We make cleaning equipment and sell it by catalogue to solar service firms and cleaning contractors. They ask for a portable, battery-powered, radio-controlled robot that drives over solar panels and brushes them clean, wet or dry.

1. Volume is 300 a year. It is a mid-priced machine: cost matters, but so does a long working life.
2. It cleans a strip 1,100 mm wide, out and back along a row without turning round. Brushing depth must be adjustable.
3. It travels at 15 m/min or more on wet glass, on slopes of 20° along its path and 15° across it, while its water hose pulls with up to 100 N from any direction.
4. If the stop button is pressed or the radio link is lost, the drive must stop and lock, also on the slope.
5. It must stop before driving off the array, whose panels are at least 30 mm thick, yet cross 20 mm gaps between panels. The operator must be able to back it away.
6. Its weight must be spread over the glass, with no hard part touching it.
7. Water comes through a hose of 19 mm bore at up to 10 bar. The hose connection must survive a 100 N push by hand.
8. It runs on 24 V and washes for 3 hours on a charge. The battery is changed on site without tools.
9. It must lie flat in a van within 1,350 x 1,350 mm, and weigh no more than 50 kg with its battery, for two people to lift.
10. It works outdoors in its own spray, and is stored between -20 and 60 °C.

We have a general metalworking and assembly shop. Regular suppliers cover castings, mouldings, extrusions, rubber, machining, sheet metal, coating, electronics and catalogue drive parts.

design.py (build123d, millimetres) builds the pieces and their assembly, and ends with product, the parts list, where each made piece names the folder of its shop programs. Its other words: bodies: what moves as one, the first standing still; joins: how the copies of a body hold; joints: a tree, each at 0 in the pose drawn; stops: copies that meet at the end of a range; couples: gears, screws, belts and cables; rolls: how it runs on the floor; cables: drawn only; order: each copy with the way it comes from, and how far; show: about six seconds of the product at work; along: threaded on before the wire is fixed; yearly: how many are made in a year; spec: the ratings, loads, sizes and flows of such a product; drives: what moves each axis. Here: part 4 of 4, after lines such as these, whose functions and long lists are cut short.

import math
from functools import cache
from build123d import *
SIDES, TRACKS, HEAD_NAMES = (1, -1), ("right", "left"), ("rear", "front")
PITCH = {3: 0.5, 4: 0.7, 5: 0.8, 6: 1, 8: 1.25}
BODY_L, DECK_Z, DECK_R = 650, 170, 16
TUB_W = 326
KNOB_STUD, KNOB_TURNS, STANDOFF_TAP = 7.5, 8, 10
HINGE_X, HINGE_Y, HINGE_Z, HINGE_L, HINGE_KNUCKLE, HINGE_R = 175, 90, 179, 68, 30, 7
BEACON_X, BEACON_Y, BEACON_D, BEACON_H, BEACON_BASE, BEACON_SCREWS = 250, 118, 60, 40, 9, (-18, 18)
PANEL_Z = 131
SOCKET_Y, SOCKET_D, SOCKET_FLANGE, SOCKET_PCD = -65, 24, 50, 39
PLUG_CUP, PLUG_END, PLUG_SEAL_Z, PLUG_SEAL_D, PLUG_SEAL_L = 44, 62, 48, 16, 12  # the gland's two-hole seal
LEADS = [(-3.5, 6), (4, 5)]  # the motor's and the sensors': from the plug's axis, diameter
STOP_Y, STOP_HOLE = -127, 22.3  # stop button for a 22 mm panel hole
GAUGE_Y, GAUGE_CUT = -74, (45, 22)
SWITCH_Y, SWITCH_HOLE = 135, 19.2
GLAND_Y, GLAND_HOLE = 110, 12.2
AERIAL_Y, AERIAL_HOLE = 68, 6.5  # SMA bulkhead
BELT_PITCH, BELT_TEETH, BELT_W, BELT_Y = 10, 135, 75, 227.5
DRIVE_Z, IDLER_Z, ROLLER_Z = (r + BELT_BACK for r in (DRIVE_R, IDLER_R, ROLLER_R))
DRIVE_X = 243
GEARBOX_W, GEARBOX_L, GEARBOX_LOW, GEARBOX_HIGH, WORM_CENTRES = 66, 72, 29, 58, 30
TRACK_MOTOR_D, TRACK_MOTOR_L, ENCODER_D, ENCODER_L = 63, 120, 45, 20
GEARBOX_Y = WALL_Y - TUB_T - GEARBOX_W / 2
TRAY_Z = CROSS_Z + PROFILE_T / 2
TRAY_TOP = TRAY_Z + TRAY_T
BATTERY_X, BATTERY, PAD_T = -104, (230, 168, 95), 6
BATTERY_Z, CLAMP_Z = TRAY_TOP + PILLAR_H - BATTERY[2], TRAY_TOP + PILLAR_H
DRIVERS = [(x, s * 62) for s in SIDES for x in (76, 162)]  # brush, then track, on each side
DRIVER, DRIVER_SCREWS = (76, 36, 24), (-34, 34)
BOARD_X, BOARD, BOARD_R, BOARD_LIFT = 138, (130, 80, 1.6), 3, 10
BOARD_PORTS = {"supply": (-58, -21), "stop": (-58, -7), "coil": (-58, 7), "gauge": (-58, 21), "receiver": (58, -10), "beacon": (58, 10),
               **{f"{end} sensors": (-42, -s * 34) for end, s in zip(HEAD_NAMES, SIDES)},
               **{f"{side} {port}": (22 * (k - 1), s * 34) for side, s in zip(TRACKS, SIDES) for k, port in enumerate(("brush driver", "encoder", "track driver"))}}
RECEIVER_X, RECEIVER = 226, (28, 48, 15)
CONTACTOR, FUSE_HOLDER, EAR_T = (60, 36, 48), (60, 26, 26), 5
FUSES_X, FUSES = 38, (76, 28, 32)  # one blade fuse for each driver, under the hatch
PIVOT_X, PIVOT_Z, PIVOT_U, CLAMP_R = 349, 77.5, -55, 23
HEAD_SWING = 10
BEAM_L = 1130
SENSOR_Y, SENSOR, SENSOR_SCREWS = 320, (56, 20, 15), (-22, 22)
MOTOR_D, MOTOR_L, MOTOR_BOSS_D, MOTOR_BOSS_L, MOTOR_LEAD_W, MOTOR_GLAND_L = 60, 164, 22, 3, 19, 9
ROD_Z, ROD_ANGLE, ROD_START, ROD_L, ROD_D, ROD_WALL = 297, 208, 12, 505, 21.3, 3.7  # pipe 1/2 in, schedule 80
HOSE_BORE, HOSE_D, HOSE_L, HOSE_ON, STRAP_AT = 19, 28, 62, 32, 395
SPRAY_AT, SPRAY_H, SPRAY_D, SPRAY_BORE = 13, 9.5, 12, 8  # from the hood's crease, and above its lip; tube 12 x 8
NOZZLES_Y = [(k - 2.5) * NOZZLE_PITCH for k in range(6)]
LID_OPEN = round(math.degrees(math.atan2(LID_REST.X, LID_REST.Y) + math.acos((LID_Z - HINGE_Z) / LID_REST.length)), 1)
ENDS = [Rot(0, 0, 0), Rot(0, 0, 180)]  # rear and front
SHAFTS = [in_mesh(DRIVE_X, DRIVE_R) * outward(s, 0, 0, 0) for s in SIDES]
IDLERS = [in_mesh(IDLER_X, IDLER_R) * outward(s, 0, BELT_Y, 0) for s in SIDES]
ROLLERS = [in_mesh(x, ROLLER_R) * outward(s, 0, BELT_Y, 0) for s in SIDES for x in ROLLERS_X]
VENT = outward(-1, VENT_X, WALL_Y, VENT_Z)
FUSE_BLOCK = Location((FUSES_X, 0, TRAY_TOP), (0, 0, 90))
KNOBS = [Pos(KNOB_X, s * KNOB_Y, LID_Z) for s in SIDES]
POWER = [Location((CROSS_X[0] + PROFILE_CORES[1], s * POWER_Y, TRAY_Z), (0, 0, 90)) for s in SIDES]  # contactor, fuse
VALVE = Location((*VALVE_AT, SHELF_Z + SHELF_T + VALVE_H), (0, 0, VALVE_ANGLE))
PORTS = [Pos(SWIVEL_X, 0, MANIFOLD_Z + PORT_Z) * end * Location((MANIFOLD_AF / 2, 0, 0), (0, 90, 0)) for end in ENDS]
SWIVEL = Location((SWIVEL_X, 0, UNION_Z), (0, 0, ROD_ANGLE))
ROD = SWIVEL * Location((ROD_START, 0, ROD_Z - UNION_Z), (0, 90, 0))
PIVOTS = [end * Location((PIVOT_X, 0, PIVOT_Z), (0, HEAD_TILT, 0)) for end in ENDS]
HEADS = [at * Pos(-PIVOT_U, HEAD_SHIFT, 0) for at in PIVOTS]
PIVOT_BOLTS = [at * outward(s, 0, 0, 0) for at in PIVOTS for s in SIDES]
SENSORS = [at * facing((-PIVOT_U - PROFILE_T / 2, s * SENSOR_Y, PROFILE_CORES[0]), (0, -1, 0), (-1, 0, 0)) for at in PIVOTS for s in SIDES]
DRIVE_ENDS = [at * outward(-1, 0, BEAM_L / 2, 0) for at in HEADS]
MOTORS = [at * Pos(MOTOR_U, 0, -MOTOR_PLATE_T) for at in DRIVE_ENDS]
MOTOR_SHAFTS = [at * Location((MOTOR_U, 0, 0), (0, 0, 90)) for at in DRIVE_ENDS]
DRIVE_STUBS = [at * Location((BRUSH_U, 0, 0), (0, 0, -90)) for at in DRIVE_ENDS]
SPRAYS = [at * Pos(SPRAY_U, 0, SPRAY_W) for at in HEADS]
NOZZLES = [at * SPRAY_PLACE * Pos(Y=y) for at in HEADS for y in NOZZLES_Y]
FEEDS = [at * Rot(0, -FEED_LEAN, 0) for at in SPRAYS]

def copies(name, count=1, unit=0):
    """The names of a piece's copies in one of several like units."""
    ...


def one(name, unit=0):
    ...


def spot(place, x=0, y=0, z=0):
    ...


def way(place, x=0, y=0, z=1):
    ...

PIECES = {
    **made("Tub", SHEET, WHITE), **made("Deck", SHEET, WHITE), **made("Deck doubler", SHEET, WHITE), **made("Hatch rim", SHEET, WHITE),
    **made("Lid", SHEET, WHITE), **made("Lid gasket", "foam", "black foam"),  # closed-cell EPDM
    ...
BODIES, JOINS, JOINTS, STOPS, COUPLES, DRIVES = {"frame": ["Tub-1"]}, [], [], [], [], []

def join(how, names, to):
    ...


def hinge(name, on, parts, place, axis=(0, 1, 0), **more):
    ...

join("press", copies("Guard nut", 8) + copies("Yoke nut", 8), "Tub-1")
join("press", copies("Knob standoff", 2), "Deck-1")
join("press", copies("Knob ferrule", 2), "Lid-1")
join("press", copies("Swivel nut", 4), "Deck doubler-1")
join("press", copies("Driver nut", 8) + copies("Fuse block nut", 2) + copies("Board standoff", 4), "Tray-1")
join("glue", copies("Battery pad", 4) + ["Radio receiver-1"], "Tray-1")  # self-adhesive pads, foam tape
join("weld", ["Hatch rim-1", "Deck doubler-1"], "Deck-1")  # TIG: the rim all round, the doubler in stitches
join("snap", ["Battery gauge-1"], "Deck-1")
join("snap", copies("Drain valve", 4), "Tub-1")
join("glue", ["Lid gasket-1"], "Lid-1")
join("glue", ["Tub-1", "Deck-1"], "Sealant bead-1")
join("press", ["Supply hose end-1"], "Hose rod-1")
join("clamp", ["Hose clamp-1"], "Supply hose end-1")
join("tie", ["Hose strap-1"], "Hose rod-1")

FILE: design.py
for n, side in enumerate(TRACKS):
    drive, belt_copy, pulley_copy = f"{side} track", one("Track belt", n), one("Drive pulley", n)
    turning = ("Drive shaft", "Drive pulley", "Track gearmotor output", "Gearmotor key", "Pulley key", "Flange bearing inner ring", "Outer bearing inner ring", "End circlip")
    hinge(drive, "frame", [one(name, n) for name in turning] + copies("Shaft circlip", 2, n), SHAFTS[n] * Pos(Z=BELT_Y))
    DRIVES.append({"joint": drive, "by": [one("Track gearmotor", n), one("Track gearmotor output", n)], "rated": 11, "peak": 28, "speed": 300})
    join("press", [one("Flange bearing inner ring", n), one("Outer bearing inner ring", n)], one("Drive shaft", n))
    join("press", [one("Shaft seal", n)], one("Bearing flange", n))  # its rubber case is drawn as fitted
    wheels = [(f"{side} idler", "Idler", "Idler bearing outer ring", n, IDLERS[n])]
    wheels += [(f"{side} roller {k + 1}", "Road roller", "Roller bearing outer ring", 3 * n + k, ROLLERS[3 * n + k]) for k in range(3)]
    for name, wheel, ring, unit, place in wheels:
        hinge(name, "frame", [one(wheel, unit), *copies(ring, 2, unit)], place)
        join("press", copies(ring, 2, unit), one(wheel, unit))
        COUPLES.append({"follows": name, "drive": drive, "between": [one(wheel, unit), pulley_copy], "belt": belt_copy})

HEAD_PARTS = {"Head beam": 1, "Head lug": 2, "Lug screw": 4, "Lug slot nut": 4, "Pivot screw": 2, "Pivot nut": 2, "Clamp bolt": 2, "Clamp nut": 2,
              "Edge sensor": 2, "Sensor screw": 4, "Sensor slot nut": 4, "Drive end plate": 1, "Idle end plate": 1, "Drive plate screw": 2, "End plate screw": 2,
              "Bearing keeper screw": 2, "Brush bearing outer ring": 2, "Brush gearmotor": 1, "Motor plate": 1, "Motor face screw": 4,
              "Pilot O-ring": 1, "Motor screw": 4, "Chain": 1, "Case gasket": 1, "Chain case": 1, "Case screw": 2, "Hood": 1, "Hood screw": 5, "Hood slot nut": 5, "Nozzle tee": 6,
              "Nozzle nut": 6, "Feed tee": 1, "Short spray tube": 2, "Long spray tube": 4, "Line plug": 2, "Tube clip": 4, "Clip screw": 4, "Clip nut": 4}
BRUSH_PARTS = {"Roller tube": 1, "Roller brush": 1, "Drive stub": 1, "Idle stub": 1, "Spring pin": 2, "Brush bearing inner ring": 2, "Stub circlip": 2}


def spray_line(n):
    """Plugs, tees and tubes of one hood in a row, from -y to +y."""
    (p0, p1), tees, long, short = copies("Line plug", 2, n), copies("Nozzle tee", 6, n), copies("Long spray tube", 4, n), copies("Short spray tube", 2, n)
    return [p0, tees[0], long[0], tees[1], long[1], tees[2], short[0], one("Feed tee", n), short[1], tees[3], long[2], tees[4], long[3], tees[5], p1]


for n, end in enumerate(HEAD_NAMES):
    head, motor, brush_joint, across = f"{end} head", f"{end} brush motor", f"{end} brush", way(PIVOTS[n], 0, 1, 0)
    on_motor, on_brush = ([one(name, 2 * n + k) for name in ("Sprocket", "Sprocket key", "Set screw")] for k in (0, 1))
    hinge(head, "frame", [c for name, count in HEAD_PARTS.items() for c in copies(name, count, n)], PIVOTS[n], across, range=[-HEAD_SWING, HEAD_SWING],
          holds_by=[one("Clamp bolt", 2 * n), one("Yoke", n)])  # 6 to 8 degrees down bend the bristles by 15 to 20 mm; they are drawn straight
    STOPS += [{"joint": head, "at": s * HEAD_SWING, "between": [one("Clamp bolt", 2 * n), one("Yoke", n)]} for s in SIDES]
    hinge(motor, head, [one("Brush gearmotor output", n), *on_motor], MOTOR_SHAFTS[n], across)
    hinge(brush_joint, head, [c for name, count in BRUSH_PARTS.items() for c in copies(name, count, n)] + on_brush, DRIVE_STUBS[n] * Pos(Z=-BEAM_L / 2), across)
    COUPLES.append({"follows": brush_joint, "drive": motor, "between": [on_brush[0], on_motor[0]], "belt": one("Chain", n)})
    DRIVES.append({"joint": motor, "by": [one("Brush gearmotor", n), one("Brush gearmotor output", n)], "rated": 4.5, "peak": 11, "speed": 1500})
    join("press", copies("Clip nut", 4, n), one("Hood", n))
    join("press", copies("Spring pin", 2, n), one("Roller tube", n))  # pins are sold oversize and drawn as fitted
    for k, stub_name in enumerate(("Drive stub", "Idle stub")):
        join("crimp", [one("Pivot nut", 2 * n + k), one("Clamp nut", 2 * n + k)], one("Head lug", 2 * n + k))
        join("press", [one("Brush bearing inner ring", 2 * n + k), one("Spring pin", 2 * n + k), one("Roller tube", n)], one(stub_name, n))
    JOINS += [[a, b, "press"] for a, b in zip(spray_line(n), spray_line(n)[1:])]  # each socket grips by its toothed collet and seals by its O-ring
    JOINS += [[a, b, "clamp"] for a, b in zip(copies("Tube clip", 4, n), copies("Long spray tube", 4, n))]

ROD_ASIDE, KNOB_OUT = 360 - ROD_ANGLE, KNOB_TURNS * 360
hinge("hose swivel", "frame", ["Rotary union head-1", "Hose rod-1", "Supply hose end-1", "Hose clamp-1", "Hose strap-1"], SWIVEL, (0, 0, 1))
# The hand valve shuts the front head's spray, so that the rear one alone can rinse; the supply is shut at its tap or pump.
# The front hose lies over the lid. For a change of battery the valve is shut and the hose pulled from the manifold, whose port then seals itself.
hinge("water valve", "frame", ["Water valve handle-1"], VALVE, (0, 0, 1), range=[0, 90], holds_by=["Water valve handle-1", "Water valve-1"])
STOPS += [{"joint": "water valve", "at": angle, "between": ["Water valve handle-1", "Water valve-1"]} for angle in (0, 90)]
hinge("lid", "frame", ["Lid-1", "Lid gasket-1", *copies("Hinge leaf", 2), *copies("Lid screw, thread lock", 4), *copies("Knob ferrule", 2)], Pos(HINGE_X, 0, HINGE_Z),
      range=[0, LID_OPEN], after={"hose swivel": ROD_ASIDE, "right knob": KNOB_OUT, "left knob": KNOB_OUT},  # the front hose is off by then
      holds_by=["Hinge leaf-1", "Hinge foot-1"])
STOPS += [{"joint": "lid", "at": 0, "between": ["Knob ferrule-1", "Knob standoff-1"]}, {"joint": "lid", "at": LID_OPEN, "between": ["Lid-1", "Rotary union head-1"]}]
for n, side in enumerate(TRACKS):
    BODIES[f"{side} knob"] = [one("Lid knob", n)]
    JOINTS.append({"name": f"{side} knob", "type": "screw", "on": "lid", "moves": f"{side} knob", "at": spot(KNOBS[n]), "axis": [0, 0, 1], "pitch": PITCH[5], "range": [0, KNOB_OUT]})
    STOPS += [{"joint": f"{side} knob", "at": angle, "between": [one("Lid knob", n), one("Knob ferrule", n)]} for angle in (0, KNOB_OUT)]


# Order of assembly
ABOVE, BELOW = [0, 0, 1], [0, 0, -1]


def put(names, towards=None, travel=40):
    names = [names] if isinstance(names, str) else names
    return {"put": names, "from": towards, "travel": travel} if towards else {"put": names}


def laid(name, how):  # circlips are sprung in with pliers, the endless belt slides on from the side with the idler pushed back, the chain is closed by its link
    return {"put": [name], "in_place": how}


def group(name, *steps):
    return {"group": name, "steps": list(steps)}


def back(towards):
    return [-c for c in towards]


def bearing(place, unit):
    return [one(f"{place} bearing {ring} ring", unit) for ring in ("inner", "outer")]


def with_seals(name, count, unit=0):
    """Sealing screws, each with its captive O-ring."""
    return [list(pair) for pair in zip(copies(name, count, unit), copies(f"{name} seal", count, unit))]


def put_sealed(name, count, towards, travel=20, unit=0):
    return [put(pair, towards, travel) for pair in with_seals(name, count, unit)]


def wheel_steps(wheel, place, unit, out):
    name = one(wheel, unit)
    return [group(name.lower(), put(name), put(bearing(place, 2 * unit), back(out)), put(bearing(place, 2 * unit + 1), out)),
            put("@" + name.lower(), out, 130), put(one(f"{place} sleeve", unit), out, 60)]


def tensioner_steps(n, out):
    """Both ends of the idler's axle are set last, with the belt and the outer plate on."""
    return [put(one("Tension block", n), out), put(copies("Block screw", 2, 2 * n + 1), out), put(one("Jack nut", n), [1, 0, 0], 10),
            put(one("Jack screw", n), [1, 0, 0], 42), put(one("Draw screw", n), [-1, 0, 0], 60)]


def track_steps(n):
    out, radial, name = way(SHAFTS[n]), way(SHAFTS[n], 1, 0, 0), f"{TRACKS[n]} drive"
    rings = [put([one("Drive O-ring", 2 * n + k), *copies("Crossmember O-ring", 4, 2 * n + k)], side, 10) for k, side in enumerate((back(out), out))]  # greased, so that they stay in
    return [group(f"{TRACKS[n]} inner plate", put(one("Inner track plate", n)), *rings), put(f"@{TRACKS[n]} inner plate", out), put(copies("Crossmember screw", 4, n), out),
            put(copies("Track spacer", 3, n) + copies("Roller axle", 3, n), out), put(copies("Axle screw", 3, n), back(out), 20),
            *[{"put": pair, "path": [[0, -20 * SIDES[n], 0], [0, 0, 120]]} for pair in with_seals("Spacer screw", 3, n)],
            {"put": [one("Track gearmotor", n), one("Track gearmotor output", n)], "path": [[0, -15 * SIDES[n], 0], [0, 0, 150]]},
            group(name, put(one("Bearing flange", n)), put(bearing("Flange", n), back(out)), laid(one("Bore circlip", n), "opened"), put(one("Shaft seal", n), out),
                  put(one("Drive shaft", n), out, 90), laid(one("Shaft circlip", 2 * n), "opened"), put([one("Gearmotor key", n), one("Pulley key", n)], radial, 10)),
            put("@" + name, out, 80), *put_sealed("Flange screw", 4, out, 40, n), put(one("Drive pulley", n), out, 110), laid(one("Shaft circlip", 2 * n + 1), "opened"),
            put([one("Idler axle", n), one("Draw block", n)], out), put(copies("Block screw", 2, 2 * n), out), *wheel_steps("Idler", "Idler", n, out),
            *[step for k in range(3) for step in wheel_steps("Road roller", "Roller", 3 * n + k, out)], laid(one("Track belt", n), "wound"),
            put(one("Outer track plate", n), out), put(bearing("Outer", n), out), laid(one("End circlip", n), "opened"),
            put(copies("Track plate screw", 6, n) + [one("Outer keeper screw", n)], out), *tensioner_steps(n, out)]


def post_steps(n):
    out, name = way(ENDS[n], 1, 0, 0), f"{HEAD_NAMES[n]} post"
    valve = [put(["Water valve-1", "Water valve handle-1"], ABOVE), put(copies("Valve screw", 2), BELOW, 20)]
    return [group(name, put(one("Shelf post", n)), put(copies("Post slot nut", 2, n), BELOW, 50), put(one("Shelf", n), ABOVE),
                  put(copies("Shelf screw", 2, n), ABOVE), *(valve if n else [])),
            put("@" + name, out), *put_sealed("Post screw", 2, back(out), unit=n), put(one("Head socket", n), out), put(one("Socket nut", n), back(out))]


def head_steps(n):
    """Builds one head on the bench and bolts it into its yoke."""
    end, up, ahead, out = HEAD_NAMES[n], way(HEADS[n]), way(HEADS[n], 1, 0, 0), way(DRIVE_ENDS[n])
    stems = way(NOZZLES[n * len(NOZZLES_Y)])
    line, clips = spray_line(n), dict(zip(copies("Long spray tube", 4, n), copies("Tube clip", 4, n)))
    row = [put(name, back(out), 220 if name in clips.values() else 30) for part in line[1:] for name in (part, clips.get(part)) if name]
    steps = [
        group(f"{end} spray line", put(line[0]), *row),
        group(f"{end} hood", put(one("Hood", n)), put(copies("Clip nut", 4, n), back(up), 10), put(f"@{end} spray line", stems),
              put(copies("Nozzle nut", 6, n), back(stems), 15), put(copies("Clip screw", 4, n), up)),
        group(f"{end} roller", put(one("Roller tube", n)), put(one("Roller brush", n), out, BEAM_L), put(one("Drive stub", n), out, 60),
              put(one("Idle stub", n), back(out), 60), put(copies("Spring pin", 2, n), up, 100)),
        group(f"{end} motor", put(one("Motor plate", n)), put([one("Brush gearmotor", n), one("Brush gearmotor output", n)], back(out), 60), put(copies("Motor face screw", 4, n), out),
              put(one("Pilot O-ring", n), out, 50)),
        group(f"{end} drive plate", put(one("Drive end plate", n)), put(bearing("Brush", 2 * n), back(out)), put(copies("Bearing keeper screw", 2, n), back(out)),
              put(f"@{end} motor", back(out), 60), put(copies("Motor screw", 4, n), back(out))),
        group(f"{end} head", put(one("Head beam", n)), put(copies("Hood slot nut", 5, n) + copies("Lug slot nut", 4, n) + copies("Sensor slot nut", 4, n), out, BEAM_L),
              put(copies("Head lug", 2, n) + copies("Edge sensor", 2, n), back(ahead)), put(copies("Lug screw", 4, n) + copies("Sensor screw", 4, n), back(ahead)),
              *[put([one("Pivot nut", unit), one("Clamp nut", unit)], way(PIVOT_BOLTS[unit]), 25) for unit in (2 * n, 2 * n + 1)],
              put(f"@{end} drive plate", out, 200), put(copies("Drive plate screw", 2, n), out), put(f"@{end} roller", back(out), 80),
              put(one("Idle end plate", n), back(out)), put(copies("End plate screw", 2, n), back(out)), put(bearing("Brush", 2 * n + 1), back(out)),
              *[laid(clip, "opened") for clip in copies("Stub circlip", 2, n)],
              put(one("Sprocket key", 2 * n), up), put(one("Sprocket key", 2 * n + 1), back(up)), put(copies("Sprocket", 2, n), out),
              put(one("Set screw", 2 * n), up), put(one("Set screw", 2 * n + 1), back(up)), laid(one("Chain", n), "wound"),
              put(one("Case gasket", n), out), put(one("Chain case", n), out, 50), put(copies("Case screw", 2, n), out, 50),
              put(f"@{end} hood", up, 100), put(copies("Hood screw", 5, n), up)),
        put(f"@{end} head", ahead, 100)]
    steps += [put(one(name, unit), way(PIVOT_BOLTS[unit])) for name in ("Pivot screw", "Clamp bolt") for unit in (2 * n, 2 * n + 1)]  # one 5 mm key, from outside
    return steps + [put([one("Head plug", n), one("Plug seal", n)], way(ENDS[n], 1, 0, 0), 15)]


REAR, FRONT = [1, 0, 0], [-1, 0, 0]
ORDER = [
    put("Tub-1"),
    *[put(copies("Guard nut", 4, n), [0, -s, 0], 10) for n, s in enumerate(SIDES)], *[put(copies("Yoke nut", 4, n), [-s, 0, 0], 10) for n, s in enumerate(SIDES)],
    put("Breather-1", way(VENT), 15), put("Breather nut-1", back(way(VENT)), 15), put(copies("Drain valve", 4), ABOVE, 15),
    group("front crossmember", put("Crossmember-1"), put(copies("Tray slot nut", 2) + copies("Power slot nut", 4), [0, 1, 0], TUB_W)),
    group("rear crossmember", put("Crossmember-2"), put(copies("Tray slot nut", 2, 1), [0, 1, 0], TUB_W)),
    *[{"put": [f"@{end} crossmember"], "path": [[-40, 0, 0], [0, 0, 140]]} for end in HEAD_NAMES],
    *track_steps(0), *track_steps(1),
    group("tray", put("Tray-1"), put(copies("Driver nut", 8) + copies("Fuse block nut", 2) + copies("Board standoff", 4), BELOW, 20),
          put(copies("Battery pillar", 2), ABOVE), put(copies("Pillar screw", 2), BELOW, 20),
          put(copies("Battery pad", 4) + copies("Motor driver", 4) + ["Drive fuses-1", "Radio receiver-1"], ABOVE), put(copies("Driver screw", 8) + copies("Fuse block screw", 2), ABOVE),
          put("Controller board-1", ABOVE), put(copies("Board screw", 4), ABOVE)),
    put("@tray", ABOVE, 130), put(copies("Tray screw", 4), ABOVE),
    put(["Contactor-1", "Main fuse-1"], ABOVE, 120), put(copies("Power screw", 4), ABOVE, 60),
    put("Battery-1", ABOVE, 120), put("Battery clamp-1", ABOVE, 120), put(copies("Battery knob", 2), ABOVE, 120),
    group("lid", put("Lid-1"), *[put([one("Knob ferrule", n), one("Lid knob", n)], ABOVE) for n in (0, 1)],
          *[put([one("Hinge foot", n), one("Hinge leaf", n)], REAR) for n in (0, 1)], put(copies("Lid screw, thread lock", 4), FRONT, 20), put("Lid gasket-1", BELOW)),
    group("deck", put("Deck-1"), put("Hatch rim-1", ABOVE), put("Deck doubler-1", BELOW, 130), put(copies("Knob standoff", 2) + copies("Swivel nut", 4), BELOW, 20),
          put(copies("Bow handle", 2), ABOVE), put(["Beacon base-1", "Beacon lens-1"], ABOVE), put("@lid", ABOVE),
          *put_sealed("Handle screw", 4, BELOW), *put_sealed("Beacon screw", 2, BELOW), *put_sealed("Hinge screw", 4, BELOW),
          *post_steps(0), *post_steps(1), put(["Stop button-1", "Stop button head-1"], FRONT, 50), put("Power switch-1", FRONT), put(["Battery gauge-1", "Gauge gasket-1"], FRONT),
          put(["Stop button nut-1", "Switch nut-1"], REAR, 50), put(["Cable gland-1", "Aerial-1"], REAR), put(["Gland nut-1", "Aerial nut-1"], FRONT, 20)),
    laid("Sealant bead-1", "poured"), put("@deck", ABOVE, 150),
    *[step for n, s in enumerate(SIDES) for step in (put(one("Track guard", n), [0, s, 0], 140), put(copies("Guard screw", 4, n), [0, s, 0], 20),
                                                     put(one("Yoke", n), [s, 0, 0]), put(copies("Yoke screw", 4, n), [s, 0, 0]))],
    *head_steps(0), *head_steps(1),
    group("swivel", put("Swivel plate-1"), put("Manifold-1", ABOVE), put(copies("Manifold screw", 4), BELOW), put("Push-in fitting-1", REAR), put("Push-in fitting-2", FRONT),
          put(["Bonded seal ring-1", "Bonded seal lip-1"], ABOVE), put(["Rotary union-1", "Rotary union head-1"], ABOVE), put(copies("Swivel O-ring", 4), BELOW, 10)),
    put("@swivel", ABOVE), *put_sealed("Swivel screw", 4, ABOVE),
    put("Hose rod-1", way(ROD)), put("Supply hose end-1", way(ROD), 50), put("Hose clamp-1", way(ROD), 70), laid("Hose strap-1", "tied"),
]


# Cables and hoses
# Rail B+, 24 V, 40 A: battery -> main fuse -> contactor -> drive fuses on 6 mm2, and from a 20 A fuse to each driver on 2.5 mm2; the return goes straight
#     back to the battery. The 100 A contactor breaks all four peaks together, 72 A.
# Rail C+, 24 V, 1 A: the main fuse block's 3 A fuse -> power switch -> controller board, which feeds the contactor's coil through the stop button, the beacon,
#     the gauge and the four edge sensors. The stop button or a lost radio link drops the contactor, and the worms then lock the tracks.
# Rail 5 V, 0.5 A: the board's converter -> microcontroller, receiver, both Hall encoders and the drivers' inputs.
# Each track motor (6.5 A, 16 A peak) has two cores of 1.5 mm2 from its driver and four from its encoder to the board; each brush motor (8 A, 20 A peak) has
#     two from its driver, through socket and plug. Each driver's current limit is set to its motor's peak. Drivers take enable, direction and PWM from the board,
#     and give back their current: a motor that draws over 10 A for half a second is stopped and the beacon flashes. A jam so passes 200 A2s at most, at no more
#     than the fuse's rating; the fuse melts at about 500 A2s, and opens only for a short or a failed driver.
# The two edge sensors of a head share four cores (24 V, ground, a signal each) in the plug's second lead. Each sends its distance as a pulse, which the board
#     times; only a distance within SENSOR_WINDOW is glass, so a drop of 22 mm or more is an edge at any setting of the head. A longer distance, or 30 ms without a pulse
#     (no echo, a lead that is off or broken, a wet bridge to ground), stops the tracks by their drivers and bars only the moves toward that corner: the contactor
#     stays closed, so that the operator can back the robot away. The board lets the tracks' speeds differ by 90 mm/s at most, so that turns stop in time too.
# Power: the motors are rated 540 W together, which they need only on the steepest slope with dry brushes. In washing the tracks draw about 100 W,
#     the brushes 190 and the controls 10, so the 960 Wh pack lasts 3 hours; then it is lifted out and charged, and the second one goes in.
#     Of this 70 W stay in the body, whose 0.69 m2 of aluminium run about 10 K over the air; the pack's thermistor guards it beyond that.
# In the tub the wires are tied into looms; ties, lugs and the mating plugs on the board aren't drawn
RED, DARK, GREY = "red rubber", "black rubber", "grey rubber"


def cable(d, finish, corners, reach=None, body="frame", carried=0):
    """A run along corners, each rounded off over reach; the last ones are carried by body."""
    points = [Vector(*p) for p in corners]
    legs = [b - a for a, b in zip(points, points[1:])]
    shares = [leg.length * (0.95 if k in (0, len(legs) - 1) else 0.5) for k, leg in enumerate(legs)]
    stops = [(0, points[0], legs[0])]
    for k in range(1, len(legs)):
        cut = min(reach or 4.5 * d, shares[k - 1], shares[k])
        stops += [(k, points[k] + leg.normalized() * side * cut, leg) for side, leg in ((-1, legs[k - 1]), (1, legs[k]))]
    stops.append((len(legs), points[-1], legs[-1]))
    stops = [stop for stop, before in zip(stops, [None] + stops) if not before or (stop[1] - before[1]).length > 0.1]
    return {"d": d, "finish": finish, "through": [[body if k >= len(points) - carried else "frame", [round(c, 2) for c in p], [round(c, 3) for c in leg.normalized()]]
                                                  for k, p, leg in stops]}


def wire(d, finish, z, *stops):
    """A wire in the tub that runs level at z between terminals (x, y, z), by way of corners (x, y)."""
    level = [(*p[:2], z) for p in stops]
    return cable(d, finish, [p for p in stops[:1] if p[2] != z] + level + [p for p in stops[-1:] if p[2] != z])


def port(name, shift=0):
    u, v = BOARD_PORTS[name]
    return BOARD_X + u, v + shift, TRAY_Z + BOARD_LIFT + BOARD[2]


def terminal(unit, u, v):
    x, y = DRIVERS[unit]
    return x + u, y + math.copysign(1, y) * v, TRAY_TOP + DRIVER[2]


def behind(end, y, depth, rise=0):
    return end * (BODY_L / 2 - depth), y, PANEL_Z + rise


OUTLET_Z = BATTERY_Z + BATTERY[2] - 22
PLUS, MINUS = ((BATTERY_X + BATTERY[0] / 2 + 16, y, OUTLET_Z) for y in (-52, -39))
FUSE_IN, FUSE_OUT, FUSE_TAP = (spot(POWER[1], u, v, FUSE_HOLDER[2]) for u, v in ((10, 0), (-10, -4), (-10, 5)))
CONTACT_IN, COIL, CONTACT_OUT = (spot(POWER[0], u, v, CONTACTOR[2]) for u, v in ((10, 8), (10, -10), (-8, -8)))
MOTOR_Z = DRIVE_Z + WORM_CENTRES
CABLES = [
    wire(5.5, RED, OUTLET_Z, PLUS, (54, PLUS[1]), (54, FUSE_IN[1]), FUSE_IN),
    wire(5.5, RED, 152, FUSE_OUT, (-245, FUSE_OUT[1]), (-245, CONTACT_IN[1]), CONTACT_IN),
    wire(5.5, RED, 152, CONTACT_OUT, (FUSES_X - 8, CONTACT_OUT[1]), spot(FUSE_BLOCK, 0, 8, FUSES[2])),
    wire(4.5, DARK, OUTLET_Z, MINUS, (52, MINUS[1]), terminal(0, -27, -9)),
    wire(4.5, DARK, OUTLET_Z, (MINUS[0], -45, OUTLET_Z), (92, -45), (92, -2), (49, -2), terminal(2, -27, -9)),
    wire(2.5, DARK, OUTLET_Z, (MINUS[0], -35, OUTLET_Z), (42, -35), port("supply", -1.25)),
    wire(2.5, RED, PANEL_Z, FUSE_TAP, (-232, FUSE_TAP[1]), (-232, SWITCH_Y - 3), behind(-1, SWITCH_Y - 3, 32)),
    wire(2.5, RED, PANEL_Z, behind(-1, SWITCH_Y + 3, 32), (-200, SWITCH_Y + 3), (-170, 150), (20, 150), (42, 120), (42, 0), port("supply", 1.25)),
    wire(4, GREY, PANEL_Z, behind(-1, STOP_Y, 44), (-255, STOP_Y), (-225, -98), (36, -98), (36, -7), port("stop")),
    wire(4, GREY, PANEL_Z, behind(-1, GAUGE_Y, 20), (-262, GAUGE_Y), (-235, -91), (31, -91), (31, 21), port("gauge")),
    wire(4, GREY, 141, COIL, (58, COIL[1]), port("coil")),
    wire(7, DARK, PANEL_Z + 3, terminal(0, 23, -8), (30, 100), (-228, 100), (-268, -SOCKET_Y), behind(-1, -SOCKET_Y, 20, 3)),
    wire(7, DARK, PANEL_Z + 3, terminal(2, 23, -8), (200, SOCKET_Y), behind(1, SOCKET_Y, 20, 3)),
    wire(4, GREY, PANEL_Z - 5, port("front sensors"), (22, 94), (-228, 94), (-268, -SOCKET_Y), behind(-1, -SOCKET_Y, 20, -5)),
    wire(4, GREY, PANEL_Z - 5, port("rear sensors"), (215, SOCKET_Y), behind(1, SOCKET_Y, 20, -5)),
    wire(4, GREY, 102, (RECEIVER_X + 8, -10, TRAY_TOP + RECEIVER[2]), port("receiver")),
    wire(2, DARK, PANEL_Z, (RECEIVER_X, 12, TRAY_TOP + RECEIVER[2]), (280, AERIAL_Y), behind(1, AERIAL_Y, 12)),
    cable(4, DARK, [(BEACON_X + BEACON_D / 2 + 1, BEACON_Y, DECK_Z + 4.5), (365, BEACON_Y, DECK_Z + 4.5), (365, GLAND_Y, PANEL_Z), (298, GLAND_Y, PANEL_Z),
                    (262, 60, 148), (*port("beacon")[:2], 148), port("beacon")], 18),
]
for n, (side, s) in enumerate(zip(TRACKS, SIDES)):
    brush_driver, track_driver, motor_end = 2 * n, 2 * n + 1, DRIVE_X - GEARBOX_L / 2 - TRACK_MOTOR_L
    CABLES += [
        wire(3.5, RED, 118, spot(FUSE_BLOCK, s * 22, -8, FUSES[2]), terminal(brush_driver, -27, 9)),
        wire(3.5, RED, 116, spot(FUSE_BLOCK, s * 8, -8, FUSES[2]), terminal(track_driver, -23, 9)),
        wire(4.5, DARK, 114, terminal(brush_driver, -20, -9), terminal(track_driver, -23, -9)),
        wire(6, DARK, 158, terminal(track_driver, 23, -8), (motor_end + 20, s * GEARBOX_Y, MOTOR_Z + TRACK_MOTOR_D / 2)),
        wire(4, GREY, 146, (motor_end - ENCODER_L / 2, s * GEARBOX_Y, MOTOR_Z + ENCODER_D / 2), port(f"{side} encoder")),
        wire(3.5, GREY, 121, terminal(brush_driver, 27, 14), port(f"{side} brush driver")),
        wire(3.5, GREY, 121, terminal(track_driver, 23, 12), port(f"{side} track driver")),
    ]

# Each head's two leads, the motor's and the sensors', loop over its hood; a row of corners for each head, rear and front, both given as at the rear, and the front's are then turned by half a turn
LEAD_LOOPS = [[(412, -65, 131), (445, -84, 166), (512, -104, 164), (470, -160, 166), (392, -178, 140), (366, -270, 96)],
              [(420, -65, 131), (470, -84, 168), (535, -150, 186), (482, -228, 176), (404, -240, 136), (366, -290, 90)]]
SENSOR_LINK = [(SENSOR_Y - 16, -21, -10), (SENSOR_Y - 45, -21, -10), (SENSOR_Y - 65, -21, -27), (SENSOR_Y - 95, 0, -27), (SENSOR_Y - 125, 0, -16.5)]  # y, u, w
for n, end in enumerate(HEAD_NAMES):
    into_motor = [spot(MOTORS[n], 0, MOTOR_LEAD_W, -MOTOR_L - MOTOR_GLAND_L - out) for out in (26, 0)]
    into_sensor = [spot(SENSORS[2 * n + 1], 0, SENSOR[1] / 2 + out, SENSOR[2] - 5) for out in (35, 0)]
    for s, (offset, d), corners, last in zip((-1, 1), LEADS, (LEAD_LOOPS[n], LEAD_LOOPS[n][:-1]), (into_motor, into_sensor)):
        loop = [(BODY_L / 2 + PLUG_CUP, SOCKET_Y + offset, PANEL_Z)] + [(x + s * 3 * (k > 0), y + offset * (k == 0), z + s * 4 * (k > 0)) for k, (x, y, z) in enumerate(corners)]
        CABLES.append(cable(d, DARK, [spot(ENDS[n], *p) for p in loop] + last, 60, f"{end} head", 3))
    link = [spot(PIVOTS[n], u - PIVOT_U, s * y, w) for s in SIDES for y, u, w in SENSOR_LINK[::s]]  # to the far sensor, under a cover strip in the beam's bottom slot
    CABLES.append(cable(3.5, DARK, link, body=f"{end} head", carried=len(link)))

# Clear 12 mm polyurethane hoses from the manifold to the feed tees; the front one runs over the lid and through the valve
FEED_ARCH, FEED_SEAT = 90, 11  # along a feed tee's stem: the corner of the arch that gives a hose its slack for the head's lowest setting, and the hose's end
FEED_ENDS = [[spot(at, z=z) for z in (FEED_ARCH, FEED_SEAT)] for at in FEEDS]
CABLES += [
    cable(SPRAY_D, "clear", [spot(PORTS[0], z=3), (345, 0, 199), (420, 8, 240), *FEED_ENDS[0]], 70, "rear head", 2),
    cable(SPRAY_D, "clear", [spot(PORTS[1], z=3), (200, 0, 199), (140, 4, 194), (-26, -32, 193), (-150, -82, 193), (-262, -74, 193), spot(VALVE, 70), spot(VALVE, 20)], 70),
    cable(SPRAY_D, "clear", [spot(VALVE, -20), spot(VALVE, -70), (-460, -22, 215), *FEED_ENDS[1]], 70, "front head", 2),
]

product = {
    "name": "Tracked solar panel cleaning robot",
    "yearly": 300,
    "pieces": PIECES, "bodies": BODIES, "joins": JOINS, "joints": JOINTS, "stops": STOPS, "couples": COUPLES, "drives": DRIVES,
    "cables": CABLES, "order": ORDER,
    "rolls": {"along": [-1, 0, 0], "wheels": [[f"{side} track", one("Drive pulley", n)] for n, side in enumerate(TRACKS)]},
    "show": [
        {"move": {"rear head": -HEAD_SWING, "front head": -HEAD_SWING, "hose swivel": ROD_ASIDE / 2}, "seconds": 0.7},
        {"move": {"rear head": 0, "front head": 0, "hose swivel": ROD_ASIDE}, "seconds": 0.7},
        {"move": {"roll": 600, "rear brush motor": 2160, "front brush motor": -2160}, "seconds": 2.3, "steady": True},
        {"light": True, "seconds": 0.4},
        {"move": {"roll": 0, "rear brush motor": 0, "front brush motor": 0, "hose swivel": 0}, "seconds": 2.3, "steady": True},
    ],
    "spec": {
        "size": [1200, 1200, None], "grams": 38000,
        "volts": 24, "watts": 540, "run_hours": 3,  # the motors' rating; the hours hold at the 300 W that washing draws
        "flows": [{"of": "water", "bar": 10, "in": spot(ROD, z=ROD_L - 3), "out": spot(PORTS[0], z=1), "bore": 8},
                  {"of": "water", "bar": 10, "in": spot(VALVE, 18), "out": spot(VALVE, -18), "open": {"water valve": 0}, "shut": {"water valve": 90}, "bore": 7},
                  {"of": "water", "bar": 10, "in": spot(FEEDS[0], z=9), "out": spot(SPRAYS[0], 0, NOZZLES_Y[-1], -3), "bore": 6}],
        "loads": [{"on": "Rotary union head-1", "newtons": 100, "way": way(ROD), "at": spot(ROD)},  # the pull of the trailing hose
                  {"on": "Hose rod-1", "newtons": 100, "way": BELOW, "at": spot(ROD, z=ROD_L - HOSE_ON)},  # a hand on its tip
                  *[{"joint": f"{side} track", "newton_metres": 28} for side in TRACKS], *[{"joint": f"{end} brush motor", "newton_metres": 11} for end in HEAD_NAMES]],
    },
}
